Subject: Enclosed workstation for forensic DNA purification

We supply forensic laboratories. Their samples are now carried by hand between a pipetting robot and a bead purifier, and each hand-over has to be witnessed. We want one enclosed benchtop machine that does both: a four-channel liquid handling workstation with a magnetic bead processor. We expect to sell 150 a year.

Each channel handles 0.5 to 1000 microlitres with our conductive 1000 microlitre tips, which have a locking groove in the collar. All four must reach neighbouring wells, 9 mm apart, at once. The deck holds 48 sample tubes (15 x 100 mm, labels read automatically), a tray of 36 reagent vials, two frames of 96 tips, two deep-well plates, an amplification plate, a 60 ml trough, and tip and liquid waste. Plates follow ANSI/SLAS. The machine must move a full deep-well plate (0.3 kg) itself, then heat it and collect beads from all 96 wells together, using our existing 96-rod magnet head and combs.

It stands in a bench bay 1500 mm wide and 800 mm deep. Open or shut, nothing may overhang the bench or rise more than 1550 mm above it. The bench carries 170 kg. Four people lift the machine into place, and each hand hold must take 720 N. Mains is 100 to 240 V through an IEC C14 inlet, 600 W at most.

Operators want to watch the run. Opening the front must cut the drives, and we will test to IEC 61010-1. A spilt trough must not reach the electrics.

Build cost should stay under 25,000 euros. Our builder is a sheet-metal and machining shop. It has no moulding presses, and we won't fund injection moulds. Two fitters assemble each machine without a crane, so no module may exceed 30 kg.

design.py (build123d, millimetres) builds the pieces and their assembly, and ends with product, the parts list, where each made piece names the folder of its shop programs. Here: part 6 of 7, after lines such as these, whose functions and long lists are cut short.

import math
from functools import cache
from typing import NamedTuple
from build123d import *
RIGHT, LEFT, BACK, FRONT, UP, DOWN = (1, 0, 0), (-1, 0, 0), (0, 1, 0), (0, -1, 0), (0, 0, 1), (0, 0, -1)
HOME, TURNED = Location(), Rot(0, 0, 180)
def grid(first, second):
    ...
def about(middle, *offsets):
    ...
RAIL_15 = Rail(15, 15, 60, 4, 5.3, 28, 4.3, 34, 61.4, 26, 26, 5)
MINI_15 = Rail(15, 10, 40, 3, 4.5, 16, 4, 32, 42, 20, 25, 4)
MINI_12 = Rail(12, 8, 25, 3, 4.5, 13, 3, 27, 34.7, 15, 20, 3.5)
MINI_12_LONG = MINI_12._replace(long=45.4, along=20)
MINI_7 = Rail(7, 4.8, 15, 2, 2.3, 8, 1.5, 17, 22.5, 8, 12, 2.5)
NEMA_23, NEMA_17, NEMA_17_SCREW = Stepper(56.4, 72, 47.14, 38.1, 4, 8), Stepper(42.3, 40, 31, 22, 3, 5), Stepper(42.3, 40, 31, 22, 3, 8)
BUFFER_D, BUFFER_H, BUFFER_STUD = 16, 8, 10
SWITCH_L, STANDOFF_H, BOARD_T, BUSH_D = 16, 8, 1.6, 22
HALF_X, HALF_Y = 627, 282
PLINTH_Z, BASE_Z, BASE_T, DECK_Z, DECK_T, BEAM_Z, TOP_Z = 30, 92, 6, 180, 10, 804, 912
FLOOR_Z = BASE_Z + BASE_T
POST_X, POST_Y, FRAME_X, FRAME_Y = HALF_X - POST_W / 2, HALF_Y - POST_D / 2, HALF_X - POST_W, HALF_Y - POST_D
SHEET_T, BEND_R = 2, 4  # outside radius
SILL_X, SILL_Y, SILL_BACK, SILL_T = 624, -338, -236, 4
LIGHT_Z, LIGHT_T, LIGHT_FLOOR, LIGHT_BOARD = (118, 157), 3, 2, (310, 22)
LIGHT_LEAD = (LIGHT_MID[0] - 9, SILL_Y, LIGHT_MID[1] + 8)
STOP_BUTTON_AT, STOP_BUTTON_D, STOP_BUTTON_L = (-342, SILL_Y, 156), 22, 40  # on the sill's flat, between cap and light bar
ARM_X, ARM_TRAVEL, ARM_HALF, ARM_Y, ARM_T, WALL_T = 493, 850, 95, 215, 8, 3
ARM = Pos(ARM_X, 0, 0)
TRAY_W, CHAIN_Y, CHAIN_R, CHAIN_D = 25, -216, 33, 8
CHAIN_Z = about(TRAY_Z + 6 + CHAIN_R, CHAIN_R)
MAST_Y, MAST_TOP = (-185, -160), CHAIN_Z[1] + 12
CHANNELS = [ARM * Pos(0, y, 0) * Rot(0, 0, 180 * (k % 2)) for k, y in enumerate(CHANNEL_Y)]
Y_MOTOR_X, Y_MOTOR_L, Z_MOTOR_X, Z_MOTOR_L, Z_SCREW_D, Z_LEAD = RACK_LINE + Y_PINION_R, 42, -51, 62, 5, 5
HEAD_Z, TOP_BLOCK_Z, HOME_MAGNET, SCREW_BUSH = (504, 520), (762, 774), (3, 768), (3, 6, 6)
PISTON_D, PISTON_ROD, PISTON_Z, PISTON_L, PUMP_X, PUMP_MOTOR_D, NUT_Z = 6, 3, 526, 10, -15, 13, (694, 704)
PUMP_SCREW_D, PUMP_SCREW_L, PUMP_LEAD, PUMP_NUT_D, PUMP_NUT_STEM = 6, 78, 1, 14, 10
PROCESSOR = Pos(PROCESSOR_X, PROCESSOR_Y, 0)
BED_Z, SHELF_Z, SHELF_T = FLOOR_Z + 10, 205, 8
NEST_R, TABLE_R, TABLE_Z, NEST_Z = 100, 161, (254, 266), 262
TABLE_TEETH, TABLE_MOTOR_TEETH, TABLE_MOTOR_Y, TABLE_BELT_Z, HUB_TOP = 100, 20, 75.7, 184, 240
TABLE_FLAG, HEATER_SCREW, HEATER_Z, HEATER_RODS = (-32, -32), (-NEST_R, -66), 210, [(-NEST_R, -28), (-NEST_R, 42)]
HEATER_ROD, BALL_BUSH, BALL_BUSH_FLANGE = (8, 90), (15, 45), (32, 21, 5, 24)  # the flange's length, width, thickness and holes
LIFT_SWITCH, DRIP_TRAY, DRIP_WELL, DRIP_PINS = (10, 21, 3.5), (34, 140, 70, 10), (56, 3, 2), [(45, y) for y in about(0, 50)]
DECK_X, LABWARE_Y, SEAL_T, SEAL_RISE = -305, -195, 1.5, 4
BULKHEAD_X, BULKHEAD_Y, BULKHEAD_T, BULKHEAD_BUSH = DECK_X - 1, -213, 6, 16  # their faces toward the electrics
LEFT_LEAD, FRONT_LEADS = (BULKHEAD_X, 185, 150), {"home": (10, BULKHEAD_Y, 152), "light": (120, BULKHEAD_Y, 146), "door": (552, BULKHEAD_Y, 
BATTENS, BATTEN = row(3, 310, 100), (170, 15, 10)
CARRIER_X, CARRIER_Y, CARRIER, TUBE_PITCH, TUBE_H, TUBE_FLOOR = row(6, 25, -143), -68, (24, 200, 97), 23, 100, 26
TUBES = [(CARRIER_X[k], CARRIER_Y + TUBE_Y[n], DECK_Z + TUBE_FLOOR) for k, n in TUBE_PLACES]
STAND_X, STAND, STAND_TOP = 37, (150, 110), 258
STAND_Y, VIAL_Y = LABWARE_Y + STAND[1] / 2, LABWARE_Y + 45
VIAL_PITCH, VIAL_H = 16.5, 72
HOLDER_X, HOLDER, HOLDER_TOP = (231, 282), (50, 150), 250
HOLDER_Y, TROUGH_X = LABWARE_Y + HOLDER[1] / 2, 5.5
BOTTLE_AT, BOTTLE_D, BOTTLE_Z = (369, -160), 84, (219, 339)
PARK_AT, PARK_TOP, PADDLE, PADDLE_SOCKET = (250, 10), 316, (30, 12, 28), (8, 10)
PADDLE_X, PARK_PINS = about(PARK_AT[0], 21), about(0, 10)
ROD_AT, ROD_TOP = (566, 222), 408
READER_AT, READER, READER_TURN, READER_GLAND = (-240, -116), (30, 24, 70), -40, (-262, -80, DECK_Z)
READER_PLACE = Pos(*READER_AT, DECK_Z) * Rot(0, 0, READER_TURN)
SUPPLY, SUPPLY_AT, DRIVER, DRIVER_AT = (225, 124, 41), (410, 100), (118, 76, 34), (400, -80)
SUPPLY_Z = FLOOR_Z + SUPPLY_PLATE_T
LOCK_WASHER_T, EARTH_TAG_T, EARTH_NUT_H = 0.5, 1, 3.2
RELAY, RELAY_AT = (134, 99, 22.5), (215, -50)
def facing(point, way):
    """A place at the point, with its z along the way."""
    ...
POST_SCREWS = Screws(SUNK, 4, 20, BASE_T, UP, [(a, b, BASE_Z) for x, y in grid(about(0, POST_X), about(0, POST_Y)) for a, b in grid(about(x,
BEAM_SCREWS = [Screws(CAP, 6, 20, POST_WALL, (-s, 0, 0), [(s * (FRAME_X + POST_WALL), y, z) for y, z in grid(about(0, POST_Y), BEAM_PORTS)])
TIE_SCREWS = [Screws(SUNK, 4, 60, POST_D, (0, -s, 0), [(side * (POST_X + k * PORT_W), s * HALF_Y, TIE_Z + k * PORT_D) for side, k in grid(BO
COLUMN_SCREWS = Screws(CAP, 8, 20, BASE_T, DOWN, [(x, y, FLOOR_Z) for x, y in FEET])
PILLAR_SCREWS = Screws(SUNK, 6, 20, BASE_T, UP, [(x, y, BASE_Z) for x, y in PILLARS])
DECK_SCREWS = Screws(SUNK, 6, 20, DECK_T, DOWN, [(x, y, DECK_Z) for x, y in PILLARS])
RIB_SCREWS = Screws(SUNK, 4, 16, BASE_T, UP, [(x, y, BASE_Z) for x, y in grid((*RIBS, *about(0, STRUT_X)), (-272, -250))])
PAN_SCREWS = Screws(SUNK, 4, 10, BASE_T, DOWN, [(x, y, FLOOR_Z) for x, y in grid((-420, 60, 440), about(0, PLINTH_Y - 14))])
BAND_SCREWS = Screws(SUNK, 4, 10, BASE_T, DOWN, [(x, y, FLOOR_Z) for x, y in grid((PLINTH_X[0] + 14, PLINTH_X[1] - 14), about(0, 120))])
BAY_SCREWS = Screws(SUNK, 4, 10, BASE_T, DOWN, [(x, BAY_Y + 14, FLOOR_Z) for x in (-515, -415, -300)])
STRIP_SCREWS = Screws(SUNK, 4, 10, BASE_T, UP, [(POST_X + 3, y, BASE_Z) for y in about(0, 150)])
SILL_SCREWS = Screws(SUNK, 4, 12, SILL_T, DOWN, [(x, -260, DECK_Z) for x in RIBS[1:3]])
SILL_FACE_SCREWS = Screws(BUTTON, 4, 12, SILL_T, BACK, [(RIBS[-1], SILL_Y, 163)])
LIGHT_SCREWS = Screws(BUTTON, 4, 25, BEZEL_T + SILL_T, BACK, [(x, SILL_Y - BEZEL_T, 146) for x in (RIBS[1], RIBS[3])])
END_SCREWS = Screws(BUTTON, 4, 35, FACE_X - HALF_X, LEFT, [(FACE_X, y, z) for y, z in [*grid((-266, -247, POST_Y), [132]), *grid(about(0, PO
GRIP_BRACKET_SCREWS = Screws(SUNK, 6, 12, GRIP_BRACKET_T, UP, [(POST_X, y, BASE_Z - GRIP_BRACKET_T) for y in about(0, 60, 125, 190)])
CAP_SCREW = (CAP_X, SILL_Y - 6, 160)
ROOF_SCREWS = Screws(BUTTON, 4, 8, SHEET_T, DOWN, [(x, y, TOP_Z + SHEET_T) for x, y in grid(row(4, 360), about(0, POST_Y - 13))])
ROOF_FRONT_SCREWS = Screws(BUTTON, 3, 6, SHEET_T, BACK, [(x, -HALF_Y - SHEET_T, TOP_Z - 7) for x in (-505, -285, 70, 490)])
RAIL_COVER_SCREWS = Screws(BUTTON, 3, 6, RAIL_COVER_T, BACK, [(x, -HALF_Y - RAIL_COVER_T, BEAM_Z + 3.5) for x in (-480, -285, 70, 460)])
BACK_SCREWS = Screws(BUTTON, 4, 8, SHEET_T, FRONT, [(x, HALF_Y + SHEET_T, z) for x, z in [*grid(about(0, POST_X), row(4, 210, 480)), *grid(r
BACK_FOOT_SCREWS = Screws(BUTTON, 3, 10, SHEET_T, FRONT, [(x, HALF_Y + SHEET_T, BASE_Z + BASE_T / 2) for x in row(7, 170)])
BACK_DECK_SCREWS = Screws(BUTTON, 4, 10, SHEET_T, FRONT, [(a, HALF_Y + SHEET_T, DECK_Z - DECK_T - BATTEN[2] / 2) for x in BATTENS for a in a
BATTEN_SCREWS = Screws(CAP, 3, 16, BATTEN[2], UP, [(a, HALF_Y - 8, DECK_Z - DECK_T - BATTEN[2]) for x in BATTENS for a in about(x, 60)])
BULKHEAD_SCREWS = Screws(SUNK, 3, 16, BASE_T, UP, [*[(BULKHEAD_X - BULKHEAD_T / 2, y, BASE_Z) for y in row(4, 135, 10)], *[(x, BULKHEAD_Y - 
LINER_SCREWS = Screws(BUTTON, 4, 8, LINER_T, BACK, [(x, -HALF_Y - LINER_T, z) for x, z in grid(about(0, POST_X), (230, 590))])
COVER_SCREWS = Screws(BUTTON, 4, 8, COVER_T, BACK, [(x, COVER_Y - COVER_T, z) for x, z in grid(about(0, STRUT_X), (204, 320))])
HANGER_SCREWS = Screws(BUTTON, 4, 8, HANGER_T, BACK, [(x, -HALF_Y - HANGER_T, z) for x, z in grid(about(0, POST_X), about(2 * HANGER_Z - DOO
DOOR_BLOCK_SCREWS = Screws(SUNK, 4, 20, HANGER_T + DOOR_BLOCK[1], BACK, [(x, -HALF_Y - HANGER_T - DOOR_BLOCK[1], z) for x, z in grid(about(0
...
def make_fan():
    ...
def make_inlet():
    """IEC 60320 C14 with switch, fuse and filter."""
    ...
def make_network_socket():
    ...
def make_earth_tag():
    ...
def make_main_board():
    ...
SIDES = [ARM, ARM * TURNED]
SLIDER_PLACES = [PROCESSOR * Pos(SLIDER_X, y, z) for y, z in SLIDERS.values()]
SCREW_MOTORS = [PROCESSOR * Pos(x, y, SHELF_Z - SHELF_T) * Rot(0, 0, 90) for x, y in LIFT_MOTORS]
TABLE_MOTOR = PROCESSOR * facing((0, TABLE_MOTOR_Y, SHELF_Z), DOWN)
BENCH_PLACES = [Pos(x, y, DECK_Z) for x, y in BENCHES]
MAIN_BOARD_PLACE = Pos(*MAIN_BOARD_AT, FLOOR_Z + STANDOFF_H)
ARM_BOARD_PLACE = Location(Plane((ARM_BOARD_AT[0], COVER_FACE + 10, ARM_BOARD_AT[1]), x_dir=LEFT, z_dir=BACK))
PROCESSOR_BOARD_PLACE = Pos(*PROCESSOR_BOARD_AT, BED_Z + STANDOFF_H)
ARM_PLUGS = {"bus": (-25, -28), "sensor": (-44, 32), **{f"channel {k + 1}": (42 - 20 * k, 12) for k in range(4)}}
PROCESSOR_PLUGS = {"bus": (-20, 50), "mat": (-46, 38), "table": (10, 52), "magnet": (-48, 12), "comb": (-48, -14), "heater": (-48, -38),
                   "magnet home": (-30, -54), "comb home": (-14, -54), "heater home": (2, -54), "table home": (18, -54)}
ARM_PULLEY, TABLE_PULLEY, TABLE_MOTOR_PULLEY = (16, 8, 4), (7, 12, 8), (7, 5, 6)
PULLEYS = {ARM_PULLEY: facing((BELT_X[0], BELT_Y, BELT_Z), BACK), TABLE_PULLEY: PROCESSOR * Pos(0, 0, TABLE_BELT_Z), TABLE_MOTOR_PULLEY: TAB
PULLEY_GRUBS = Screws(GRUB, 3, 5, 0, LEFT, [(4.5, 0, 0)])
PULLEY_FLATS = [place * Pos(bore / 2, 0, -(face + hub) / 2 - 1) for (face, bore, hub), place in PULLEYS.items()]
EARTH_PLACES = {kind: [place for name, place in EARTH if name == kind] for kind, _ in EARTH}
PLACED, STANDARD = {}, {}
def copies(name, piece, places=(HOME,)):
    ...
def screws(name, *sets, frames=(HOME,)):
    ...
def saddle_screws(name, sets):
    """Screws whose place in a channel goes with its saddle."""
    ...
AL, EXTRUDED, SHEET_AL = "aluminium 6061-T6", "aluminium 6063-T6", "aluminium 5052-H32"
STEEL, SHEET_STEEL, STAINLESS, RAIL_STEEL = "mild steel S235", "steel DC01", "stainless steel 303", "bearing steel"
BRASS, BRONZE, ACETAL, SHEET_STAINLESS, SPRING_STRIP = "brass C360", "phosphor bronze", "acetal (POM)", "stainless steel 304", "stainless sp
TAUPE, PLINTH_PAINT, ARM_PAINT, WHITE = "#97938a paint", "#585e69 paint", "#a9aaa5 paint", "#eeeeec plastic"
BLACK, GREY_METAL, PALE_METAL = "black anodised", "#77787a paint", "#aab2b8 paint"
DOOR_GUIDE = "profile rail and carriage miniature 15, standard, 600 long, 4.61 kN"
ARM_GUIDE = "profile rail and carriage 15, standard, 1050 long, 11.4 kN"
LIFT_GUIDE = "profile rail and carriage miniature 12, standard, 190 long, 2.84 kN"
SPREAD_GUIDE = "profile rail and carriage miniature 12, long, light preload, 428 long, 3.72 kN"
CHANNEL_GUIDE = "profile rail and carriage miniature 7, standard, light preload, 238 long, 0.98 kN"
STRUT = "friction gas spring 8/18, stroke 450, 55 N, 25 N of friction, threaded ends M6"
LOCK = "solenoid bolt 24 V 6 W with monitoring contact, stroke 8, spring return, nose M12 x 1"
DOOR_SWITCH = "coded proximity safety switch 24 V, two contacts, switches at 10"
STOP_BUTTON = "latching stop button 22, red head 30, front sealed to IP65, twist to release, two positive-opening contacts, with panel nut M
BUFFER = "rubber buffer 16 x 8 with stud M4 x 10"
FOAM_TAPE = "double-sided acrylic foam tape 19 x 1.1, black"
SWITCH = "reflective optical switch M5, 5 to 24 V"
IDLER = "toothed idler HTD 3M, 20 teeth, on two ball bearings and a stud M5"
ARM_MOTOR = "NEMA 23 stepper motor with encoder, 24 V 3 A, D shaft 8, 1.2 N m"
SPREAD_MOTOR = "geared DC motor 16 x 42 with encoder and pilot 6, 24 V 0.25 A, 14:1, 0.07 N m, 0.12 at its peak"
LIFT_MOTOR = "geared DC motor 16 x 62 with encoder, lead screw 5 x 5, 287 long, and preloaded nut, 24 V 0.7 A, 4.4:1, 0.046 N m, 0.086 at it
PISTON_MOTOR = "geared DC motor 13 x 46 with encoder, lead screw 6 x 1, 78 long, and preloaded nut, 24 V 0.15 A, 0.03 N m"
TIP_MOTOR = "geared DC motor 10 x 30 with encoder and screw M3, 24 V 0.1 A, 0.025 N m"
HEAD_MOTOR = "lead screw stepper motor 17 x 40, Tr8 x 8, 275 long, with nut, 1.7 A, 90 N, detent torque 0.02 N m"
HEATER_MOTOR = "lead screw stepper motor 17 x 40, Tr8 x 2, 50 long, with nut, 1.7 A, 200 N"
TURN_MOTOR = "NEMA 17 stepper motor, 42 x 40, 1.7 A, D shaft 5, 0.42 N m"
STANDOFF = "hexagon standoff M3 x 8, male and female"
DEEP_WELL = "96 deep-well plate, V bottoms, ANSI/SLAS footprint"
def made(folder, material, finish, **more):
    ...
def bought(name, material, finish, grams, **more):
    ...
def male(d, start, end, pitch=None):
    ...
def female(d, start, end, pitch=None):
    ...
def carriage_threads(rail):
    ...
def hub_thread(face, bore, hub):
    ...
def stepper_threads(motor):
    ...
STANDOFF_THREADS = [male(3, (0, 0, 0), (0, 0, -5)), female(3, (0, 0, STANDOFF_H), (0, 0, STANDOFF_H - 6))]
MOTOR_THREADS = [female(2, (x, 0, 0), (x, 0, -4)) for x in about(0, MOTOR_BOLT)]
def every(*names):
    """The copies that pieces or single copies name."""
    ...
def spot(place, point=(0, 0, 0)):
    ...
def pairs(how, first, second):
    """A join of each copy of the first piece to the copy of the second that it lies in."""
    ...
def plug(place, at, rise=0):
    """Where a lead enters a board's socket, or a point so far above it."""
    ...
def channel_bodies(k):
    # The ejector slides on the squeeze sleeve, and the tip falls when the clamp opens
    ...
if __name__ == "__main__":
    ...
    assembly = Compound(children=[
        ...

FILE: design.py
        *copies("Head nut", make_lead_nut(), [PROCESSOR * Pos(p) for p in NUT_SEATS[:2]]),  # Head nut
        *copies("Heater motor", make_stepper(NEMA_17_SCREW), SCREW_MOTORS[2:]),  # Heater motor
        *copies("Heater lead screw", make_shaft(8, 30, 50), SCREW_MOTORS[2:]),  # Heater lead screw
        *copies("Heater nut", make_lead_nut(), [PROCESSOR * Pos(NUT_SEATS[2])]),  # Heater nut
        *copies("Heater carrier", make_heater_carrier(), [PROCESSOR]),  # Heater carrier
        *copies("Heater rod", make_rod(0, *HEATER_ROD), [PROCESSOR * Pos(x, y, HEATER_Z + 6 - HEATER_ROD[1]) for x, y in HEATER_RODS]),  # Heater rod
        *copies("Heater bush", make_heater_bush(), [PROCESSOR * Pos(x, y, SHELF_Z - SHELF_T) for x, y in HEATER_RODS]),  # Heater bush
        *copies("Heater block", make_heater_block(), [PROCESSOR]),  # Heater block
        *copies("Heater spacer", make_ring(3.2, 7, 8), [PROCESSOR * Pos(x, y, HEATER_Z + 6) for x, y, _ in HEATER_SCREWS.heads]),  # Heater spacer
        *copies("Heater foil", make_heater_foil(), [PROCESSOR]),  # Heater foil
        *copies("Hub", make_hub(), [PROCESSOR * Pos(0, 0, SHELF_Z)]),  # Hub
        *copies("Table bearing", make_bearing(12, 28, 8), [PROCESSOR * Pos(0, 0, z) for z in (SHELF_Z, HUB_TOP - 8)]),  # Table bearing
        *copies("Spindle", make_spindle(), [PROCESSOR * Pos(0, 0, SPINDLE_Z)]),  # Spindle
        *copies("Spindle spacer", make_ring(12.1, 16, SHELF_Z - TABLE_BELT_Z - 4.5), [PROCESSOR * Pos(0, 0, TABLE_BELT_Z + 4.5)]),  # Spindle spacer
        *copies("Table pulley", make_pulley(2, TABLE_TEETH, *TABLE_PULLEY), [PULLEYS[TABLE_PULLEY]]),  # Table pulley
        *copies("Turntable", make_turntable(), [PROCESSOR]),  # Turntable
        *copies("Table flag", make_dowel(6, 45), [PROCESSOR * Pos(*TABLE_FLAG, SHELF_SWITCHES[1][2] + 3)]),  # Table flag
        *copies("Shield", make_shield(), [PROCESSOR]),  # Shield
        *copies("Table motor", make_stepper(NEMA_17), [TABLE_MOTOR]),  # Table motor
        *copies("Table motor washer", make_ring(3.2, 9, 0.8), [PROCESSOR * Pos(p) for p in TABLE_MOTOR_SCREWS.heads]),  # Table motor washer
        *copies("Table motor shaft", make_shaft(5, 30, 26, 15), [TABLE_MOTOR]),  # Table motor shaft
        *copies("Table motor pulley", make_pulley(2, TABLE_MOTOR_TEETH, *TABLE_MOTOR_PULLEY), [PULLEYS[TABLE_MOTOR_PULLEY]]),  # Table motor pulley
        *copies("Table belt", make_belt(2, TABLE_TEETH, TABLE_MOTOR_TEETH, TABLE_MOTOR_Y, 6), [PROCESSOR * Pos(0, 0, TABLE_BELT_Z) * Rot(0, 0, 90)]),  # Table belt
        *copies("Lift switch", make_lift_switch(), [PROCESSOR * facing(p, RIGHT) for p in LIFT_SWITCHES]),  # Lift switch
        *copies("Processor switch", make_home_switch(), [PROCESSOR * Pos(p) for p in SHELF_SWITCHES]),  # Processor switch
        *copies("Switch nut", make_nut(5, 8, 2.5), [facing((STOP_X, -POST_Y, BEAM_Z - 24), RIGHT), *[PROCESSOR * Pos(x, y, SHELF_Z) for x, y, _ in SHELF_SWITCHES]]),  # Switch nut
        *copies("Processor standoff", make_standoff(), [PROCESSOR * Pos(p) for p in PROCESSOR_STANDOFFS]),  # Processor standoff
        *copies("Processor board", make_processor_board(), [PROCESSOR * PROCESSOR_BOARD_PLACE]),  # Processor board
        *copies("Working plate", make_deep_well_plate(), [PROCESSOR * Pos(-NEST_R, 0, NEST_Z)]),  # Working plate
        *copies("Drip tray", make_drip_tray(), [PROCESSOR]),  # Drip tray
        *copies("Drip tray pin", make_dowel(4, 12), [PROCESSOR * Pos(x, y, SHELF_Z - SHELF_T) for x, y in DRIP_PINS]),  # Drip tray pin
        *copies("Deck", make_deck()),  # Deck
        *copies("Deck seal", make_deck_seal()),  # Deck seal
        *copies("Deck strip", make_deck_strip()),  # Deck strip
        *copies("Deck batten", make_deck_batten(), [Pos(x - BATTENS[1], 0, 0) for x in BATTENS]),  # Deck batten
        *copies("Left bulkhead", make_left_bulkhead()),  # Left bulkhead
        *copies("Front bulkhead", make_front_bulkhead()),  # Front bulkhead
        *copies("Bulkhead bush", make_cable_bush(BULKHEAD_BUSH, BULKHEAD_T), [facing(LEFT_LEAD, RIGHT), *[facing(p, BACK) for p in FRONT_LEADS.values()]]),  # Bulkhead bush
        *copies("Strip nut", make_clinch_nut(4), STRIP_SCREWS.nuts(behind=SHEET_T)),  # Strip nut
        *copies("Reader gland", make_gland(), [Pos(READER_GLAND)]),  # Reader gland
        *copies("Locating pin", make_dowel(4, 12), [Pos(x, y, z - 7) for x, y, z in [*CARRIER_PINS, *BIN_PINS]]),  # Locating pin
        *copies("Tube carrier", make_tube_carrier(), [Pos(x, CARRIER_Y, DECK_Z) for x in CARRIER_X]),  # Tube carrier
        *copies("Sample tube", make_sample_tube(), [Pos(p) for p in TUBES]),  # Sample tube
        *copies("Tube cap", make_tube_cap(), [Pos(x, y, z + TUBE_H) for x, y, z in TUBES]),  # Tube cap
        *copies("Rack stand", make_rack_stand()),  # Rack stand
        *copies("Stand label", make_stand_label(), [Pos(STAND_X - 38, LABWARE_Y, STAND_TOP - 34)]),  # Stand label
        *copies("Vial rack", make_vial_rack(), [Pos(STAND_X, VIAL_Y, STAND_TOP)]),  # Vial rack
        *copies("Vial caps", make_vial_caps(), [Pos(STAND_X, VIAL_Y, STAND_TOP + VIAL_H)]),  # Vial caps
        *copies("Pedestal", make_pedestal(), BENCH_PLACES),  # Pedestal
        *copies("Nest nut", make_clinch_nut(3), [nut for n in NESTS for nut in NEST_SCREWS.nuts(n, SHEET_T)]),  # Nest nut
        *copies("Nest", make_nest(), NESTS),  # Nest
        *copies("Tip rack", make_tip_rack(), [n * Pos(0, 0, 5) for n in NESTS[:2]]),  # Tip rack
        *copies("Deep-well plate", make_deep_well_plate(), [n * Pos(0, 0, 5) for n in NESTS[2:]]),  # Deep-well plate
        *copies("Trough holder", make_trough_holder(), [Pos(x, HOLDER_Y, DECK_Z) for x in HOLDER_X]),  # Trough holder
        *copies("Holder label", make_holder_label(), [Pos(x, LABWARE_Y, HOLDER_TOP - 34) for x in HOLDER_X]),  # Holder label
        *copies("Trough", make_trough(), [Pos(HOLDER_X[1], HOLDER_Y, HOLDER_TOP)]),  # Trough
        *copies("Cradle leg", make_cradle_leg()),  # Cradle leg
        *copies("Cradle", make_cradle()),  # Cradle
        *copies("Bottle seat", make_bottle_seat(), [Pos(*BOTTLE_AT, DECK_Z)]),  # Bottle seat
        *copies("Waste jar", make_bottle(), [Pos(*BOTTLE_AT, BOTTLE_Z[0])]),  # Waste jar
        *copies("Jar lid", make_bottle_lid(), [Pos(*BOTTLE_AT, BOTTLE_Z[1] - 3)]),  # Jar lid
        *copies("Park block", make_park_block()),  # Park block
        *copies("Park pin", make_dowel(3, 12), [Pos(a + b, PARK_AT[1], PARK_TOP - 7) for a, b in grid(PADDLE_X, PARK_PINS)]),  # Park pin
        *copies("Paddle", make_paddle(), [Pos(x, PARK_AT[1], PARK_TOP) for x in PADDLE_X]),  # Paddle
        *copies("Paddle socket", make_paddle_socket(), [Pos(x, PARK_AT[1], PARK_TOP + PADDLE[2] - PADDLE_SOCKET[1]) for x in PADDLE_X]),  # Paddle socket
        *copies("Paddle pad", make_paddle_pad(), [Pos(x, PARK_AT[1], PARK_TOP) * turn for x, turn in zip(PADDLE_X, (HOME, TURNED))]),  # Paddle pad
        *copies("Waste bin", make_waste_bin()),  # Waste bin
        *copies("Bin liner", make_bin_liner()),  # Bin liner
        *copies("Bag rod", make_bag_rod(), [Pos(*ROD_AT, DECK_Z)]),  # Bag rod
        *copies("Barcode reader", make_barcode_reader(), [READER_PLACE]),  # Barcode reader
        *copies("Supply", make_supply()),  # Supply
        *copies("Supply plate", make_supply_plate()),  # Supply plate
        *copies("Arm driver", make_arm_driver()),  # Arm driver
        *copies("Safety relay", make_safety_relay()),  # Safety relay
        *copies("Main standoff", make_standoff(), [Pos(p) for p in MAIN_STANDOFFS]),  # Main standoff
        *copies("Main board", make_main_board(), [MAIN_BOARD_PLACE]),  # Main board
        *copies("Fan", make_fan()),  # Fan
        *copies("Mains inlet", make_inlet()),  # Mains inlet
        *copies("Network socket", make_network_socket()),  # Network socket
        *copies("Earth tag", make_earth_tag(), EARTH_PLACES["tag"]),  # Earth tag
        *copies("Earth washer", make_ring(4.3, 8, LOCK_WASHER_T), EARTH_PLACES["washer"]),  # Earth washer
        *copies("Earth nut", make_nut(4, 7, EARTH_NUT_H), EARTH_PLACES["nut"]),  # Earth nut
        *copies("Earth locknut", make_locknut(), EARTH_PLACES["locknut"]),  # Earth locknut
        *screws("Post screw", POST_SCREWS),  # Post screw
        *screws("Beam screw", *BEAM_SCREWS),  # Beam screw
        *screws("Tie screw", *TIE_SCREWS),  # Tie screw
        *screws("Column screw", COLUMN_SCREWS),  # Column screw
        *screws("Pillar screw", PILLAR_SCREWS),  # Pillar screw

        *screws("Deck screw", DECK_SCREWS),  # Deck screw
        *screws("Rib screw", RIB_SCREWS),  # Rib screw
        *screws("Pan screw", PAN_SCREWS),  # Pan screw
        *screws("Plinth screw", BAND_SCREWS, BAY_SCREWS),  # Plinth screw
        *screws("Strip screw", STRIP_SCREWS),  # Strip screw
        *screws("Sill screw", SILL_SCREWS),  # Sill screw
        *screws("Sill face screw", SILL_FACE_SCREWS),  # Sill face screw
        *screws("Light screw", LIGHT_SCREWS),  # Light screw
        *screws("Panel screw", END_SCREWS, frames=[HOME, TURNED]),  # Panel screw
        *screws("Grip bracket screw", GRIP_BRACKET_SCREWS, frames=[HOME, TURNED]),  # Grip bracket screw
        *copies("Sill cap screw", make_tapping_screw(), [facing(CAP_SCREW, RIGHT)]),  # Sill cap screw
        *screws("Roof screw", ROOF_SCREWS),  # Roof screw
        *screws("Roof front screw", ROOF_FRONT_SCREWS),  # Roof front screw
        *screws("Rail cover screw", RAIL_COVER_SCREWS),  # Rail cover screw
        *screws("Back screw", BACK_SCREWS),  # Back screw
        *screws("Back foot screw", BACK_FOOT_SCREWS),  # Back foot screw
        *screws("Back deck screw", BACK_DECK_SCREWS),  # Back deck screw
        *screws("Batten screw", BATTEN_SCREWS),  # Batten screw
        *screws("Bulkhead screw", BULKHEAD_SCREWS),  # Bulkhead screw
        *screws("Liner screw", LINER_SCREWS),  # Liner screw
        *screws("Strut cover screw", COVER_SCREWS),  # Strut cover screw
        *screws("Door switch screw", DOOR_SWITCH_SCREWS),  # Door switch screw
        *screws("Door key screw", DOOR_KEY_SCREWS),  # Door key screw
        *screws("Hanger screw", HANGER_SCREWS),  # Hanger screw
        *screws("Door block screw", DOOR_BLOCK_SCREWS),  # Door block screw
        *screws("Striker screw", STRIKER_SCREWS),  # Striker screw
        *screws("Stay screw", STAY_SCREWS),  # Stay screw
        *screws("Door carriage screw", DOOR_CARRIAGE_SCREWS),  # Door carriage screw
        *screws("Door rail screw", DOOR_RAIL_SCREWS),  # Door rail screw
        *screws("Cheek screw", *CHEEK_SCREWS),  # Cheek screw
        *screws("Lug screw", LUG_SCREWS),  # Lug screw
        *screws("Rail screw", RAIL_SCREWS),  # Rail screw
        *screws("Hat screw", HAT_SCREWS),  # Hat screw
        *screws("Arm motor screw", X_MOTOR_SCREWS),  # Arm motor screw
        *screws("Pulley set screw", PULLEY_GRUBS, frames=PULLEY_FLATS),  # Pulley set screw
        *screws("Idler plate screw", IDLER_PLATE_SCREWS),  # Idler plate screw
        *screws("Tray screw", TRAY_SCREWS),  # Tray screw
        *screws("Stop screw", STOP_SCREWS),  # Stop screw
        *screws("Carriage screw", CARRIAGE_SCREWS, frames=[ARM]),  # Carriage screw
        *screws("Bridge screw", BRIDGE_SCREWS, frames=[ARM]),  # Bridge screw
        *screws("Wall screw", *WALL_SCREWS, frames=[ARM]),  # Wall screw
        *screws("Spread beam screw", *SPREAD_BEAM_SCREWS, frames=[ARM]),  # Spread beam screw
        *screws("Spread rail screw", SPREAD_RAIL_SCREWS, frames=SIDES),  # Spread rail screw
        *screws("Rack screw", RACK_SCREWS, frames=SIDES),  # Rack screw
        *screws("Arm cover screw", ARM_COVER_SCREWS, frames=[ARM]),  # Arm cover screw
        *screws("Hatch screw", HATCH_SCREWS, frames=[ARM]),  # Hatch screw
        *screws("Hatch plate screw", HATCH_PLATE_SCREWS, frames=[ARM]),  # Hatch plate screw
        *screws("Board post screw", ARM_BOARD_SCREWS, frames=[ARM]),  # Board post screw
        *screws("Arm board screw", ARM_BOARD_REAR_SCREWS, frames=[ARM]),  # Arm board screw
        *screws("Sensor screw", SENSOR_SCREWS, frames=[ARM]),  # Sensor screw
        *screws("Dog screw", DOG_SCREWS, frames=[ARM]),  # Dog screw
        *screws("Jaw screw", JAW_SCREWS, frames=[ARM]),  # Jaw screw
        *saddle_screws("Saddle screw", SADDLE_SCREWS),  # Saddle screw
        *saddle_screws("Cassette screw", CASSETTE_SCREWS),  # Cassette screw
        *screws("Channel motor screw", MOTOR_SCREWS, frames=CHANNELS),  # Channel motor screw
        *screws("Motor plate screw", MOTOR_PLATE_SCREWS, frames=CHANNELS),  # Motor plate screw
        *screws("Channel board screw", CHANNEL_BOARD_SCREWS, frames=CHANNELS),  # Channel board screw
        *screws("Channel rail screw", Z_RAIL_SCREWS, frames=CHANNELS),  # Channel rail screw
        *screws("Channel carriage screw", Z_CARRIAGE_SCREWS, frames=CHANNELS),  # Channel carriage screw
        *screws("Spine foot screw", SPINE_FOOT_SCREWS, frames=CHANNELS),  # Spine foot screw
        *screws("Spine top screw", SPINE_TOP_SCREWS, frames=CHANNELS),  # Spine top screw
        *screws("Foil guide screw", FOIL_GUIDE_SCREWS, frames=CHANNELS),  # Foil guide screw
        *screws("Piston set screw", PUMP_GRUBS, frames=CHANNELS),  # Piston set screw
        *screws("Clamp set screw", CLAMP_GRUBS, frames=CHANNELS),  # Clamp set screw
        *screws("Processor screw", PROCESSOR_SCREWS),  # Processor screw
        *screws("Chassis screw", *CHASSIS_SCREWS, frames=[PROCESSOR]),  # Chassis screw
        *screws("Shell screw", *SHELL_SCREWS, frames=[PROCESSOR]),  # Shell screw
        *screws("Apron screw", APRON_SCREWS, frames=[PROCESSOR]),  # Apron screw
        *screws("Bracket screw", BRACKET_SCREWS, frames=[PROCESSOR]),  # Bracket screw
        *screws("Upright screw", UPRIGHT_SCREWS, frames=[PROCESSOR]),  # Upright screw
        *screws("Lift rail screw", LIFT_RAIL_SCREWS, frames=[PROCESSOR]),  # Lift rail screw
        *screws("Head motor screw", LIFT_MOTOR_SCREWS, frames=[PROCESSOR]),  # Head motor screw
        *screws("Table motor screw", TABLE_MOTOR_SCREWS, frames=[PROCESSOR]),  # Table motor screw
        *screws("Hub screw", HUB_SCREWS, frames=[PROCESSOR]),  # Hub screw
        *screws("Turntable screw", TABLE_SCREWS, frames=[PROCESSOR]),  # Turntable screw
        *screws("Shield screw", SHIELD_SCREWS, frames=[PROCESSOR]),  # Shield screw
        *screws("Slider screw", SLIDER_SCREWS, frames=SLIDER_PLACES),  # Slider screw
        *screws("Comb frame screw", COMB_SCREWS, frames=[PROCESSOR]),  # Comb frame screw
        *screws("Keeper screw", KEEPER_SCREWS, frames=[PROCESSOR]),  # Keeper screw
        *screws("Comb spring screw", COMB_SPRING_SCREWS, frames=[PROCESSOR]),  # Comb spring screw
        *screws("Magnet arm screw", MAGNET_SCREWS, frames=[PROCESSOR]),  # Magnet arm screw
        *screws("Magnet head screw", HEAD_SCREWS, frames=[PROCESSOR]),  # Magnet head screw
        *screws("Nut screw", *NUT_SCREWS, frames=[PROCESSOR]),  # Nut screw
        *screws("Heater screw", HEATER_SCREWS, frames=[PROCESSOR]),  # Heater screw
        *screws("Heater bush screw", BALL_BUSH_SCREWS, frames=[PROCESSOR]),  # Heater bush screw
        *screws("Lift switch screw", LIFT_SWITCH_SCREWS, frames=[PROCESSOR]),  # Lift switch screw
        *screws("Processor board screw", PROCESSOR_BOARD_SCREWS, frames=[PROCESSOR]),  # Processor board screw
        *screws("Supply screw", SUPPLY_SCREWS),  # Supply screw
        *screws("Supply plate screw", SUPPLY_PLATE_SCREWS),  # Supply plate screw
        *screws("Driver screw", DRIVER_SCREWS),  # Driver screw
        *screws("Relay screw", RELAY_SCREWS),  # Relay screw
        *screws("Earth screw", EARTH_SCREWS),  # Earth screw
        *screws("Earth stud", BACK_EARTH_SCREWS),  # Earth stud
        *screws("Fan screw", FAN_SCREWS),  # Fan screw
        *screws("Main board screw", MAIN_BOARD_SCREWS),  # Main board screw
        *screws("Stand screw", STAND_SCREWS),  # Stand screw
        *screws("Pedestal screw", BENCH_SCREWS, frames=BENCH_PLACES),  # Pedestal screw
        *screws("Nest screw", NEST_SCREWS, frames=NESTS),  # Nest screw
        *screws("Holder screw", HOLDER_SCREWS, PARK_SCREWS),  # Holder screw
        *screws("Cradle screw", CRADLE_SCREWS),  # Cradle screw
        *screws("Seat screw", SEAT_SCREWS),  # Seat screw
        *screws("Reader screw", READER_SCREWS),  # Reader screw
    ])

    pieces = {
        "Base plate": made("base_plate", AL, PLINTH_PAINT),
        "Foot column": made("foot_column", AL, "aluminium"),
        "Foot": bought("levelling foot M16 x 46 with locking patch, steel base 40 with rubber pad", STEEL, "zinc steel", 140, threads=[male(16, (0, 0, 55), (0, 0, 9))]),
        "Deck pillar": made("deck_pillar", AL, "aluminium"),
        "Front left post": made("front_left_post", EXTRUDED, BLACK),
        "Front right post": made("front_right_post", EXTRUDED, BLACK),
        "Rear left post": made("rear_left_post", EXTRUDED, BLACK),
        "Rear right post": made("rear_right_post", EXTRUDED, BLACK),
        "Tie": made("tie", EXTRUDED, BLACK),
        "Front beam": made("front_beam", EXTRUDED, PALE_METAL),
        "Rear beam": made("rear_beam", EXTRUDED, PALE_METAL),
        "Rail cover": made("rail_cover", SHEET_AL, PALE_METAL),
        "Frame bush": bought("snap cable bush 22 for a wall of 4 to 4.5", "PA6", "black plastic", 1.1),
        "Plinth pan": made("plinth_pan", SHEET_STEEL, PLINTH_PAINT),
        "Plinth end": made("plinth_end", SHEET_STEEL, PLINTH_PAINT),
        "Bay cover": made("bay_cover", SHEET_STEEL, PLINTH_PAINT),
        "Pan nut": {"bought": "CLINCH M4"},
        "Plinth nut": {"bought": "CLINCH M4"},
        "Bay nut": {"bought": "CLINCH M4"},
        "Sill rib": made("sill_rib", AL, "aluminium"),
        "Corner rib": made("corner_rib", AL, "aluminium"),
        "Strut rib": made("strut_rib", AL, "aluminium"),
        "Sill": made("sill", SHEET_AL, TAUPE),
        "Sill bush": bought("snap cable bush 8 for a wall of 4", "PA6", "black plastic", 0.2),
        "Sill end": made("sill_end", "ABS", TAUPE),
        "Sill cap": made("sill_cap", "resin", "#7b808b paint"),
        "Sill cap screw": {"bought": "TAPPING 2.9x6.5"},
        "Sill lip": made("sill_lip", "ABS", "#6c717c paint"),
        "Stop button": bought(STOP_BUTTON, "PBT-GF30", "#c4161c plastic", 35, threads=[male(STOP_BUTTON_D, (0, 0, 0), (0, 0, -12), 1)]),
        "Stop button nut": bought(STOP_BUTTON, "PA6", "black plastic", 1.1, threads=[female(STOP_BUTTON_D, (0, 0, 0), (0, 0, 4), 1)]),
        "Light bezel": made("light_bezel", "ABS", WHITE),
        "Diffuser": made("diffuser", "acrylic", "#d9dad8 plastic"),
        "Indicator board": made("indicator_board", "FR4", "white plastic"),
        "End panel": made("end_panel", "ABS", TAUPE, inside="#1c1c1c paint"),
        "End trim": made("end_trim", "acrylic", "#0e1016 plastic"),
        "End closer": made("end_closer", "ABS", TAUPE),
        "End window": made("end_window", "acrylic", "clear"),
        "End cover": made("end_cover", "ABS", "#3c3f46 plastic"),
        "End grip": made("end_grip", "resin", "#76746f paint"),
        "Grip bracket": made("grip_bracket", EXTRUDED, PLINTH_PAINT),
        "Panel spacer": bought("spacer sleeve 4.3 x 10 x 23.2", AL, "aluminium", 4),
        "Roof": made("roof", SHEET_AL, "#3a3e48 paint"),
        "Back": made("back", SHEET_STEEL, "#1c1c1e paint"),
        "Back pane": made("back_pane", "acrylic", "clear"),
        "Right liner": made("right_liner", "ABS", "#1a1e24 plastic"),
        "Left liner": made("left_liner", "ABS", "#15161a plastic"),
        "Rear liner": made("rear_liner", "ABS", "#15161a plastic"),
        "Right strut cover": made("right_strut_cover", SHEET_AL, "#c9c7c0 paint"),
        "Cover plate": made("cover_plate", SHEET_AL, "#c9c7c0 paint"),
        "Left strut cover": made("left_strut_cover", SHEET_AL, "#252b31 paint"),
        "Door switch": bought(DOOR_SWITCH, STAINLESS, "stainless steel", 25),
        "Door key": bought("coded magnet actuator 36 x 13 x 8", "PBT-GF30", "black plastic", 8),
        "Hanger": made("hanger", STEEL, "zinc steel"),
        "Door carriage": bought(DOOR_GUIDE, RAIL_STEEL, "ground steel", 59, threads=carriage_threads(MINI_15)),
        "Strut tube": bought(STRUT, STAINLESS, "stainless steel", 330, threads=[male(6, (0, 0, 0), (0, 0, -8))]),
        "Lock": bought(LOCK, STEEL, "zinc steel", 95, threads=[male(12, (0, 0, 0), (0, 0, 6), 1)]),
        "Lock bolt": bought(LOCK, "stainless steel 420", "stainless steel", 8),
        "Lock nut": bought("thin panel nut M12x1, hexagon 14, 2 thick, brass", BRASS, "brass", 1, threads=[female(12, (0, 0, 0), (0, 0, 2), 1)]),
        "Buffer": bought(BUFFER, "rubber", "black rubber", 4, threads=[male(4, (0, 0, 0), (0, 0, -BUFFER_STUD))]),
        "Door frame": made("door_frame", "ABS", TAUPE),
        "Door pane": made("door_pane", "acrylic", "clear"),
        "Door border": made("door_border", SHEET_AL, "#0d0f13 paint"),
        "Frame tape": bought(FOAM_TAPE, "acrylic foam", "black rubber", 35),
        "Border tape": bought(FOAM_TAPE, "acrylic foam", "black rubber", 50),
        "Pane pad": bought("self-adhesive rubber pad 40 x 18 x 1.1", "rubber EPDM", "#33475a rubber", 0.9),
        "Door bead": made("door_bead", "ABS", TAUPE),
        "Door grip": made("door_grip", EXTRUDED, "#c4c2bb paint"),
        "Right cheek": made("right_cheek", "ABS", TAUPE),
        "Left cheek": made("left_cheek", "ABS", TAUPE),
        "Right spine": made("right_spine", AL, BLACK),
        "Left spine": made("left_spine", AL, BLACK),
        "Door rail": bought(DOOR_GUIDE, RAIL_STEEL, "ground steel", 630),
        "Strut lug": made("strut_lug", STEEL, "blackened steel"),
        "Strut rod": bought(STRUT, STAINLESS, "black paint", 200, threads=[male(6, (0, 0, 0), (0, 0, 6))]),
        "Door stop": bought("conical rubber buffer 15 x 15 with stud M4 x 10", "rubber", "black rubber", 5, threads=[male(4, (0, 0, 0), (0, 0, -BUFFER_STUD))]),
        "Door block": made("door_block", AL, BLACK),
        "Door striker": made("door_striker", AL, BLACK),
        "Switch stay": made("switch_stay", AL, BLACK),
        "Arm rail": bought(ARM_GUIDE, RAIL_STEEL, "ground steel", 1515),
        "Motor hat": made("motor_hat", STEEL, "zinc steel"),
        "Hat nut": {"bought": "CLINCH M4"},
        "Arm motor": bought(ARM_MOTOR, STEEL, "black paint", 850),
        "Arm motor shaft": bought(ARM_MOTOR, STEEL, "ground steel", 29),
        "Arm pulley": bought("timing pulley HTD 3M, 20 teeth, 15 mm belt, bore 8", AL, "aluminium", 14, threads=hub_thread(*ARM_PULLEY)),
        "Idler plate": made("idler_plate", AL, "aluminium"),
        "Idler stud": bought(IDLER, STEEL, "zinc steel", 12, threads=[male(5, (0, 0, 0), (0, 0, -5.5))]),
        "Idler": bought(IDLER, AL, "aluminium", 14),
        "Arm belt": bought("timing belt HTD 3M, 15 wide, endless, 2220 long, 740 teeth", "rubber", "black rubber", 85, flexible=True),
        "Stop block": made("stop_block", AL, "aluminium"),
        "Chain tray": made("chain_tray", SHEET_AL, "aluminium"),
        "Cable clip": bought("self-adhesive cable clip 20 x 20 for leads of 5 to 6", "PA6", "black plastic", 1.2),
        "Home switch": bought(SWITCH, STAINLESS, "stainless steel", 3, threads=[male(5, (0, 0, -0.4), (0, 0, -SWITCH_L))]),
        "Arm carriage": bought(ARM_GUIDE, RAIL_STEEL, "ground steel", 180, threads=carriage_threads(RAIL_15)),
        "Bridge": made("bridge", AL, GREY_METAL),
        "Front plate": made("front_plate", AL, GREY_METAL),
        "Rear plate": made("rear_plate", AL, GREY_METAL),
        "Left wall": made("left_wall", SHEET_AL, "#56575a paint"),
        "Mast bush": bought("snap cable bush 14 for a wall of 3", "PA6", "black plastic", 0.5),
        "Right wall": made("right_wall", SHEET_AL, "#56575a paint"),
        "Belt dog": made("belt_dog", STEEL, "zinc steel"),
        "Belt jaw": made("belt_jaw", AL, "aluminium"),
        "Spread beam": made("spread_beam", AL, BLACK),
        "Spread beam pin": {"bought": "ISO2338 3x16"},
        "Spread rail": bought(SPREAD_GUIDE, RAIL_STEEL, "ground steel", 278),
        "Rack": made("rack", STAINLESS, "stainless steel"),
        "Home strip": bought("magnetic strip 10 x 214 x 1.2, one pole a face, self-adhesive", "rubber", "black rubber", 9),
        "Sensor block": made("sensor_block", AL, GREY_METAL),
        "Sensor hood": made("sensor_hood", SHEET_AL, "#56575a paint"),
        "Labware sensor": bought("ultrasonic sensor with sound tube, 24 V, M12", STAINLESS, "#d8d8d6 plastic", 110, threads=[male(12, (0, 0, 0), (0, 0, 20), 1)]),
        "Arm cover": made("arm_cover", SHEET_AL, ARM_PAINT),
        "Hatch nut": {"bought": "CLINCH M3"},
        "Arm hatch": made("arm_hatch", SHEET_AL, ARM_PAINT),
        "Arm plate": made("arm_plate", "acrylic", WHITE),
        "Board post": bought("hexagon standoff M3 x 10, tapped through", BRASS, "brass", 1.6, threads=[female(3, (0, 0, 0), (0, 0, 10))]),
        "Arm board": made("arm_board", "FR4", "green plastic"),
        "Spread carriage": bought(SPREAD_GUIDE, RAIL_STEEL, "ground steel", 54, threads=carriage_threads(MINI_12_LONG)),
        "Low saddle": made("low_saddle", AL, BLACK),
        "High saddle": made("high_saddle", AL, BLACK),
        "Cassette": made("cassette", AL, BLACK),
        "Screw bush": bought("sintered bronze bush 3 x 6 x 6", "sintered bronze", "bronze", 0.9),
        "Motor plate": made("motor_plate", STEEL, "zinc steel"),
        "Motor plate pin": {"bought": "ISO2338 2.5x8"},
        "Spread motor": bought(SPREAD_MOTOR, STEEL, "steel", 38, threads=MOTOR_THREADS),
        "Spread shaft": bought(SPREAD_MOTOR, STEEL, "ground steel", 0.9),
        "Spread pinion": made("spread_pinion", BRASS, "brass"),
        "Lift motor": bought(LIFT_MOTOR, STEEL, "steel", 62, threads=MOTOR_THREADS),
        "Lift lead screw": bought(LIFT_MOTOR, STAINLESS, "stainless steel", 38),
        "Lift nut": bought(LIFT_MOTOR, ACETAL, "black plastic", 2, threads=[male(8, (0, 0, 0), (0, 0, -8), 1)]),
        "Channel board": made("channel_board", "FR4", "green plastic"),
        "Channel carriage": bought(CHANNEL_GUIDE, RAIL_STEEL, "ground steel", 10, threads=carriage_threads(MINI_7)),
        "Channel rail": bought(CHANNEL_GUIDE, RAIL_STEEL, "ground steel", 52),
        "Lift spine": made("lift_spine", AL, BLACK),
        "Light barrier": bought("slotted light barrier 3.3 to 5 V, gap 4", "PC", "black plastic", 0.6),
        "Head block": made("head_block", AL, BLACK),

        "Top block": made("top_block", AL, BLACK, threads=[female(8, (Z_MOTOR_X, 0, TOP_BLOCK_Z[1]), (Z_MOTOR_X, 0, TOP_BLOCK_Z[0]), 1)]),
        "Foil guide": made("foil_guide", SHEET_STAINLESS, "stainless steel"),
        "Foil mast": made("foil_mast", SHEET_STAINLESS, "stainless steel"),
        "Home magnet": bought("disc magnet 3 x 2, neodymium N42", STEEL, "nickel", 0.1),
        "Home pin": {"bought": "ISO2338 2.5x16"},
        "Air plug": bought("sealing plug 2 h9 x 2", STAINLESS, "stainless steel", 0.05),
        "Pressure sensor": bought("pressure and temperature sensor, 50 kPa, M3 port with seal", STAINLESS, "stainless steel", 2, threads=[male(3, (0, 0, 0), (0, 0, -5))]),
        "Pump cylinder": made("pump_cylinder", STAINLESS, "stainless steel", threads=[male(5, (0, 0, -1.5), (0, 0, -6.5))]),
        "Cylinder ring": {"bought": "ORING 4x1"},
        "Piston": made("piston", BRONZE, "bronze"),
        "Piston ring": {"bought": "ORING 4x1"},
        "Piston rod": made("piston_rod", STAINLESS, "stainless steel"),
        "Piston nut": made("piston_nut", BRONZE, "bronze", threads=[female(PUMP_NUT_STEM, (PUMP_X, 0, NUT_Z[1]), (PUMP_X, 0, NUT_Z[0]), 1)]),
        "Piston lead nut": bought(PISTON_MOTOR, ACETAL, "black plastic", 2.5, threads=[male(PUMP_NUT_STEM, (0, 0, 0), (0, 0, -8), 1)]),
        "Nut guide": made("nut_guide", STAINLESS, "stainless steel"),
        "Piston motor": bought(PISTON_MOTOR, STEEL, "steel", 28),
        "Piston screw": bought(PISTON_MOTOR, STAINLESS, "stainless steel", 16),
        "Clamp motor": bought(TIP_MOTOR, STEEL, "steel", 12),
        "Clamp screw": bought(TIP_MOTOR, STAINLESS, "stainless steel", 1, threads=[male(3, (0, 0, 3), (0, 0, 17))]),
        "Tube bush": made("tube_bush", ACETAL, WHITE),
        "Pipette tube": made("pipette_tube", STAINLESS, "stainless steel"),
        "Coupling sleeve": made("coupling_sleeve", STAINLESS, "stainless steel"),
        "Coupling ring": bought("precision O-ring 2.5 x 1.4, cord within 0.03, EPDM, 50 Shore A", "rubber EPDM", "black rubber", 0.02),
        "Squeeze sleeve": made("squeeze_sleeve", STAINLESS, "stainless steel"),
        "Stop collar": made("stop_collar", STAINLESS, "stainless steel"),
        "Yoke": made("yoke", BRONZE, "bronze"),
        "Yoke bush": made("yoke_bush", ACETAL, WHITE),
        "Level tag": bought("push-on solder tag for a shaft of 4, 0.3 thick", BRONZE, "tin", 0.08),
        "Yoke pin": {"bought": "ISO2338 4x20"},
        "Ejector": made("ejector", ACETAL, "black plastic"),
        "Ejector spring": made("ejector_spring", "stainless steel 304", "stainless steel"),
        "Tip": bought("conductive pipette tip 1000 microlitres", "PP", "black plastic", 0.8),
        "Bed": made("bed", AL, BLACK),
        "Shelf": made("shelf", AL, BLACK),
        "Chassis": made("chassis", SHEET_STEEL, "#121212 paint"),
        "Chassis rib": made("chassis_rib", "ABS", "#1c1c1c plastic"),
        "Shell nut": {"bought": "CLINCH M3"},
        "Hood": made("hood", "ABS", WHITE),
        "Apron": made("apron", "ABS", WHITE),
        "Near shell cheek": made("near_shell_cheek", "ABS", WHITE),
        "Far shell cheek": made("far_shell_cheek", "ABS", WHITE),
        "Head bracket": made("head_bracket", "resin", "#4a4a4e paint"),
        "Hood lip": made("hood_lip", "resin", "#2a2a2a paint"),
        "Far hood lip": made("far_hood_lip", "resin", "#2a2a2a paint"),
        "Bracket nut": {"bought": "ISO4032 M3"},
        "Chassis bush": bought("snap cable bush 22 for a wall of 2", "PA6", "black plastic", 0.9),
        "Upright": made("upright", AL, BLACK),
        "Lift rail": bought(LIFT_GUIDE, RAIL_STEEL, "ground steel", 124),
        "Lift carriage": bought(LIFT_GUIDE, RAIL_STEEL, "ground steel", 34, threads=carriage_threads(MINI_12)),
        "Slider": made("slider", AL, BLACK),
        "Slider pin": {"bought": "ISO2338 3x8"},
        "Comb frame": made("comb_frame", AL, GREY_METAL),
        "Comb keeper": made("comb_keeper", AL, BLACK),
        "Keeper pin": {"bought": "ISO2338 3x12"},
        "Comb spring": made("comb_spring", SPRING_STRIP, "stainless steel", flexible=True),
        "Magnet arm": made("magnet_arm", AL, GREY_METAL),
        "Comb": bought("96 tip comb for deep-well magnets", "PP", "#e6e6ea plastic", 50),
        "Magnet head": bought("96-rod deep-well magnet head", STAINLESS, "stainless steel", 560, threads=[female(4, (x + NEST_R, y, 0), (x + NEST_R, y, -10)) for x, y, _ in HEAD_SCREWS.heads]),
        "Head motor": bought(HEAD_MOTOR, STEEL, "black paint", 250, threads=stepper_threads(NEMA_17)),
        "Head lead screw": bought(HEAD_MOTOR, STAINLESS, "stainless steel", 130),
        "Head nut": bought(HEAD_MOTOR, BRASS, "brass", 12),
        "Heater motor": bought(HEATER_MOTOR, STEEL, "black paint", 250, threads=stepper_threads(NEMA_17)),
        "Heater lead screw": bought(HEATER_MOTOR, STAINLESS, "stainless steel", 31),
        "Heater nut": bought(HEATER_MOTOR, BRASS, "brass", 12),
        "Heater carrier": made("heater_carrier", AL, BLACK),
        "Heater rod": bought("hardened ground shaft 8 h6 x 90", RAIL_STEEL, "ground steel", 35),
        "Heater bush": bought("linear ball bush 8 x 15 x 45, long, with pilot and oval flange, 431 N", RAIL_STEEL, "ground steel", 45),
        "Heater block": made("heater_block", AL, "aluminium"),
        "Heater spacer": bought("insulating spacer sleeve 3.2 x 7 x 8", "PPS-GF40", "brown plastic", 0.4),
        "Heater foil": bought("self-adhesive heating mat 24 V 60 W with thermistor, thermostat and thermal fuse", "silicone", "#b5482a rubber", 12),
        "Hub": made("hub", AL, "aluminium"),
        "Table bearing": {"bought": "BEARING 6001"},
        "Spindle": made("spindle", STAINLESS, "stainless steel"),
        "Spindle spacer": bought("spacer sleeve 12.1 x 16 x 16.5", STEEL, "zinc steel", 11),
        "Table pulley": bought("timing pulley GT2, 100 teeth, 6 mm belt, bore 12", AL, "aluminium", 80, threads=hub_thread(*TABLE_PULLEY)),
        "Turntable": made("turntable", AL, BLACK),
        "Table flag": {"bought": "ISO2338 6x45"},
        "Shield": made("shield", SHEET_AL, "#a6a7aa paint"),
        "Table motor": bought(TURN_MOTOR, STEEL, "black paint", 275, threads=stepper_threads(NEMA_17)),
        "Table motor washer": bought("large washer ISO7093 M3, 9 x 0.8, zinc steel", STEEL, "zinc steel", 0.35),
        "Table motor shaft": bought(TURN_MOTOR, STEEL, "ground steel", 8),
        "Table motor pulley": bought("long-hub motor pulley for GT2 belt 6 wide, 20 teeth, bore 5, one set screw", AL, "aluminium", 6, threads=hub_thread(*TABLE_MOTOR_PULLEY)),
        "Table belt": bought("timing belt GT2, 6 wide, endless, 280 long, 140 teeth", "rubber", "black rubber", 2.2, flexible=True),
        "Lift switch": bought("flat reflective optical switch 10 x 21 x 3.5, range 2 to 25, 5 to 24 V", "PBT-GF30", "black plastic", 1.2),
        "Processor switch": bought(SWITCH, STAINLESS, "stainless steel", 3, threads=[male(5, (0, 0, -0.4), (0, 0, -SWITCH_L))]),
        "Switch nut": {"bought": "ISO4035 M5"},
        "Processor standoff": bought(STANDOFF, BRASS, "brass", 1.7, threads=STANDOFF_THREADS),
        "Processor board": made("processor_board", "FR4", "green plastic"),
        "Working plate": bought(DEEP_WELL, "PP", "#e6e6ea plastic", 90, prop=True),
        "Drip tray": made("drip_tray", ACETAL, "black plastic"),
        "Drip tray pin": {"bought": "ISO2338 4x12"},
        "Deck": made("deck", AL, "#2c2d30 paint"),
        "Deck seal": bought("self-adhesive closed-cell sponge strip 14 x 1.5", "silicone foam", "black rubber", 20),
        "Deck strip": made("deck_strip", SHEET_STEEL, "#2c2d30 paint"),
        "Deck batten": made("deck_batten", AL, "aluminium"),
        "Left bulkhead": made("left_bulkhead", AL, BLACK),
        "Front bulkhead": made("front_bulkhead", AL, BLACK),
        "Bulkhead bush": bought("snap cable bush 16 for a wall of 6", "PA6", "black plastic", 0.8),
        "Strip nut": {"bought": "CLINCH M4"},
        "Reader gland": {"bought": "GLAND M12"},
        "Locating pin": {"bought": "ISO2338 4x12"},
        "Tube carrier": made("tube_carrier", ACETAL, "black plastic"),
        "Sample tube": bought("sample tube 15 x 100", "PP", "clear", 4, prop=True),
        "Tube cap": bought("push-on cap for sample tube 15", "HDPE", "#0a8fd0 plastic", 2, prop=True),
        "Rack stand": made("rack_stand", SHEET_STEEL, "#101010 paint"),
        "Stand label": bought("self-adhesive label holder 56 x 46", "PVC", WHITE, 2),
        "Vial rack": bought("tray of 36 reagent vials", "PP", "clear", 110, prop=True),
        "Vial caps": bought("cap mat for 36 reagent vials", "HDPE", "#e9e9f0 plastic", 60, prop=True),
        "Pedestal": made("pedestal", SHEET_STEEL, "#101010 paint"),
        "Nest nut": {"bought": "CLINCH M3"},
        "Nest": made("nest", AL, BLACK),
        "Tip rack": bought("frame of 96 conductive pipette tips", "PP", "black plastic", 95, prop=True),
        "Deep-well plate": bought(DEEP_WELL, "PP", "#e6e6ea plastic", 90, prop=True),
        "Trough holder": made("trough_holder", AL, BLACK),
        "Holder label": bought("self-adhesive label holder 40 x 50", "PVC", WHITE, 1.5),
        "Trough": bought("reagent trough 60 ml", "PP", WHITE, 14, prop=True),
        "Cradle leg": made("cradle_leg", AL, BLACK),
        "Cradle": made("cradle", AL, BLACK),
        "Bottle seat": made("bottle_seat", ACETAL, "black plastic"),
        "Waste jar": bought("waste jar 500 ml", "HDPE", WHITE, 60, prop=True),
        "Jar lid": bought("push-on lid with pipetting hole for waste jar", "HDPE", WHITE, 18, prop=True),
        "Park block": made("park_block", ACETAL, "black plastic"),
        "Park pin": {"bought": "ISO2338 3x12"},
        "Paddle": made("paddle", AL, BLACK),
        "Paddle socket": made("paddle_socket", STAINLESS, "stainless steel"),
        "Paddle pad": bought("self-adhesive rubber pad 26 x 24 x 1.5", "rubber EPDM", "black rubber", 1.1),
        "Waste bin": made("waste_bin", "stainless steel 304", "#2a2c2e paint"),
        "Bin liner": bought("liquid-tight waste tub 130 x 220 x 107", "PP", "#2a2c2e plastic", 90),
        "Bag rod": made("bag_rod", AL, GREY_METAL),
        "Barcode reader": bought("fixed barcode reader 24 V 3 W", "zinc", "black paint", 160, threads=[female(4, (x, y, 0), (x, y, 8)) for x, y, _ in READER_BOLTS]),
        "Supply": bought("enclosed power supply 100 to 240 V, 24 V 600 W, 25 A, 225 x 124 x 41", AL, "aluminium", 1000, threads=[female(4, (x, y, SUPPLY_Z), (x, y, SUPPLY_Z + 5.5)) for x, y, _ in SUPPLY_SCREWS.heads]),
        "Supply plate": made("supply_plate", AL, "aluminium"),
        "Arm driver": bought("closed-loop stepper driver 24 V 4 A", AL, "black paint", 280),
        "Safety relay": bought("safety relay module 24 V 2 W, two channels, three force-guided paths of 8 A and a feedback contact, with screw lugs", "PA6", "#e0c020 plastic", 190),
        "Main standoff": bought(STANDOFF, BRASS, "brass", 1.7, threads=STANDOFF_THREADS),
        "Main board": made("main_board", "FR4", "green plastic"),
        "Fan": bought("axial fan 60 x 60 x 25, 24 V 2 W, tapped corners", "PBT-GF30", "black plastic", 60, threads=[female(4, (x, HALF_Y, z), (x, HALF_Y - 10, z)) for x, _, z in FAN_SCREWS.heads]),
        "Mains inlet": bought("IEC C14 inlet with two-pole switch, fuse and filter, 250 V 10 A, snap-in", "PA6-GF30 V0", "black plastic", 70),
        "Network socket": bought("RJ45 panel coupler, snap-in 24", "PA6", "black plastic", 18),
        "Earth tag": bought("ring terminal M4, protective earth", "copper", "tin", 1),
        "Earth nut": {"bought": "ISO4032 M4"},
        "Earth washer": bought("serrated lock washer DIN 6798 A 4.3", "spring steel", "zinc steel", 0.14),
        "Earth locknut": {"bought": "ISO10511 M4"},
    }

    channels = range(len(CHANNELS))
    terminal_x, terminal_z, inlet_back = SUPPLY_AT[0] - SUPPLY[0] / 2 + 8, SUPPLY_Z + 20, HALF_Y + SHEET_T - 40
    earth_in, earth_supply, earth_out, earth_back = [spot(tag, (-13, 0, EARTH_TAG_T)) for tag in PLACED["Earth tag"]]
    arm_bus, labware_plug = [plug(ARM_BOARD_PLACE, ARM_PLUGS[name]) for name in ("bus", "sensor")]
    mast_y, mast_x, chain_x = sum(MAST_Y) / 2, -ARM_HALF - WALL_T, ARM_X - ARM_TRAVEL / 2 - ARM_HALF
    fold = [(chain_x - 40, CHAIN_Y, z) for z in CHAIN_Z]
    socket_x, socket_z = NEMA_17.side / 2 + 5, SHELF_Z - SHELF_T - NEMA_17.length + 6
    processor_plug = plug(PROCESSOR * PROCESSOR_BOARD_PLACE, PROCESSOR_PLUGS["bus"])
    light_x, light_y = LIGHT_LEAD[0], SILL_Y - LIGHT_FLOOR - BOARD_T
    relay_y, relay_top = about(RELAY_AT[1], RELAY[1] / 2 - 8), FLOOR_Z + RELAY[2]
    door_x, _, door_z = FRONT_LEADS["door"]
    stop_x, stop_y, stop_z = FRONT_LEADS["home"][0] + 4, SILL_BACK + 1.5, FRONT_LEADS["home"][2] + 2  # the stop button's lead shares the home switch's bush

    product = {
        "name": "Liquid handling workstation with magnetic bead processor",
        "yearly": 150,
        "pieces": {**pieces, **STANDARD},
        # Screws on the arm, the channels and the processor's moving parts are set with threadlocker.
        "bodies": {
            "frame": ["Base plate-1"],
            "door": every("Door frame", "Frame tape", "Door pane", "Border tape", "Pane pad", "Door border", "Door grip", "Door bead", "Right cheek", "Left cheek", "Right spine", "Left spine",
                          "Door rail", "Strut lug", "Strut rod", "Door striker", "Striker screw", "Door key", "Door key screw", "Door rail screw", "Cheek screw", "Lug screw"),
            "lock": every("Lock bolt"),
            "arm": every("Arm carriage", "Bridge", "Front plate", "Rear plate", "Left wall", "Mast bush", "Right wall", "Belt dog", "Belt jaw", "Spread beam", "Spread beam pin", "Spread rail", "Rack",
                         "Home strip", "Sensor block", "Sensor hood", "Labware sensor", "Arm cover", "Hatch nut", "Arm hatch", "Arm plate", "Board post", "Arm board", "Carriage screw", "Bridge screw", "Wall screw",
                         "Spread beam screw", "Spread rail screw", "Rack screw", "Arm cover screw", "Hatch screw", "Hatch plate screw", "Board post screw", "Arm board screw", "Sensor screw", "Dog screw", "Jaw screw"),
            "arm rotor": every("Arm motor shaft", "Arm pulley", "Pulley set screw-1"),
            "idler": every("Idler"),
            **{name: body for k in channels for name, body in channel_bodies(k).items()},
            "turntable": every("Turntable", "Table flag", "Spindle", "Spindle spacer", "Table pulley", "Shield", "Turntable screw", "Shield screw", "Working plate", "Pulley set screw-2"),
            "table rotor": every("Table motor shaft", "Table motor pulley", "Pulley set screw-3"),
            "comb": every("Comb frame", "Comb keeper", "Keeper pin", "Keeper screw", "Comb spring", "Comb spring screw", "Comb", "Slider-1", "Lift carriage-1", "Head nut-1", "Comb frame screw")
            + every("Slider screw")[:4] + every("Slider pin")[:2] + every("Nut screw")[:2],
            "comb rotor": ["Head lead screw-1"],
            "magnet": every("Magnet arm", "Magnet head", "Slider-2", "Lift carriage-2", "Head nut-2", "Magnet arm screw", "Magnet head screw")
            + every("Slider screw")[4:] + every("Slider pin")[2:] + every("Nut screw")[2:4],
            "magnet rotor": ["Head lead screw-2"],
            "heater": every("Heater carrier", "Heater rod", "Heater block", "Heater spacer", "Heater foil", "Heater screw", "Heater nut") + every("Nut screw")[4:],
            "heater rotor": every("Heater lead screw")},
        "joins": [
            # Panes, trims, boards and other unlike materials are bonded with acrylic foam tape, which takes up their expansion; pinions and pins with retaining compound.
            *pairs("glue", "Frame tape", "Door frame"), *pairs("glue", "Door pane", "Frame tape"), *pairs("glue", "Border tape", "Door pane"), *pairs("glue", "Door border", "Border tape"),
            *pairs("glue", "Pane pad", "Door pane"), *pairs("glue", "Door grip", "Door frame"), *pairs("glue", "Door bead", "Door frame"),
            *pairs("glue", "Right cheek", "Door border"), *pairs("glue", "Left cheek", "Door border"),
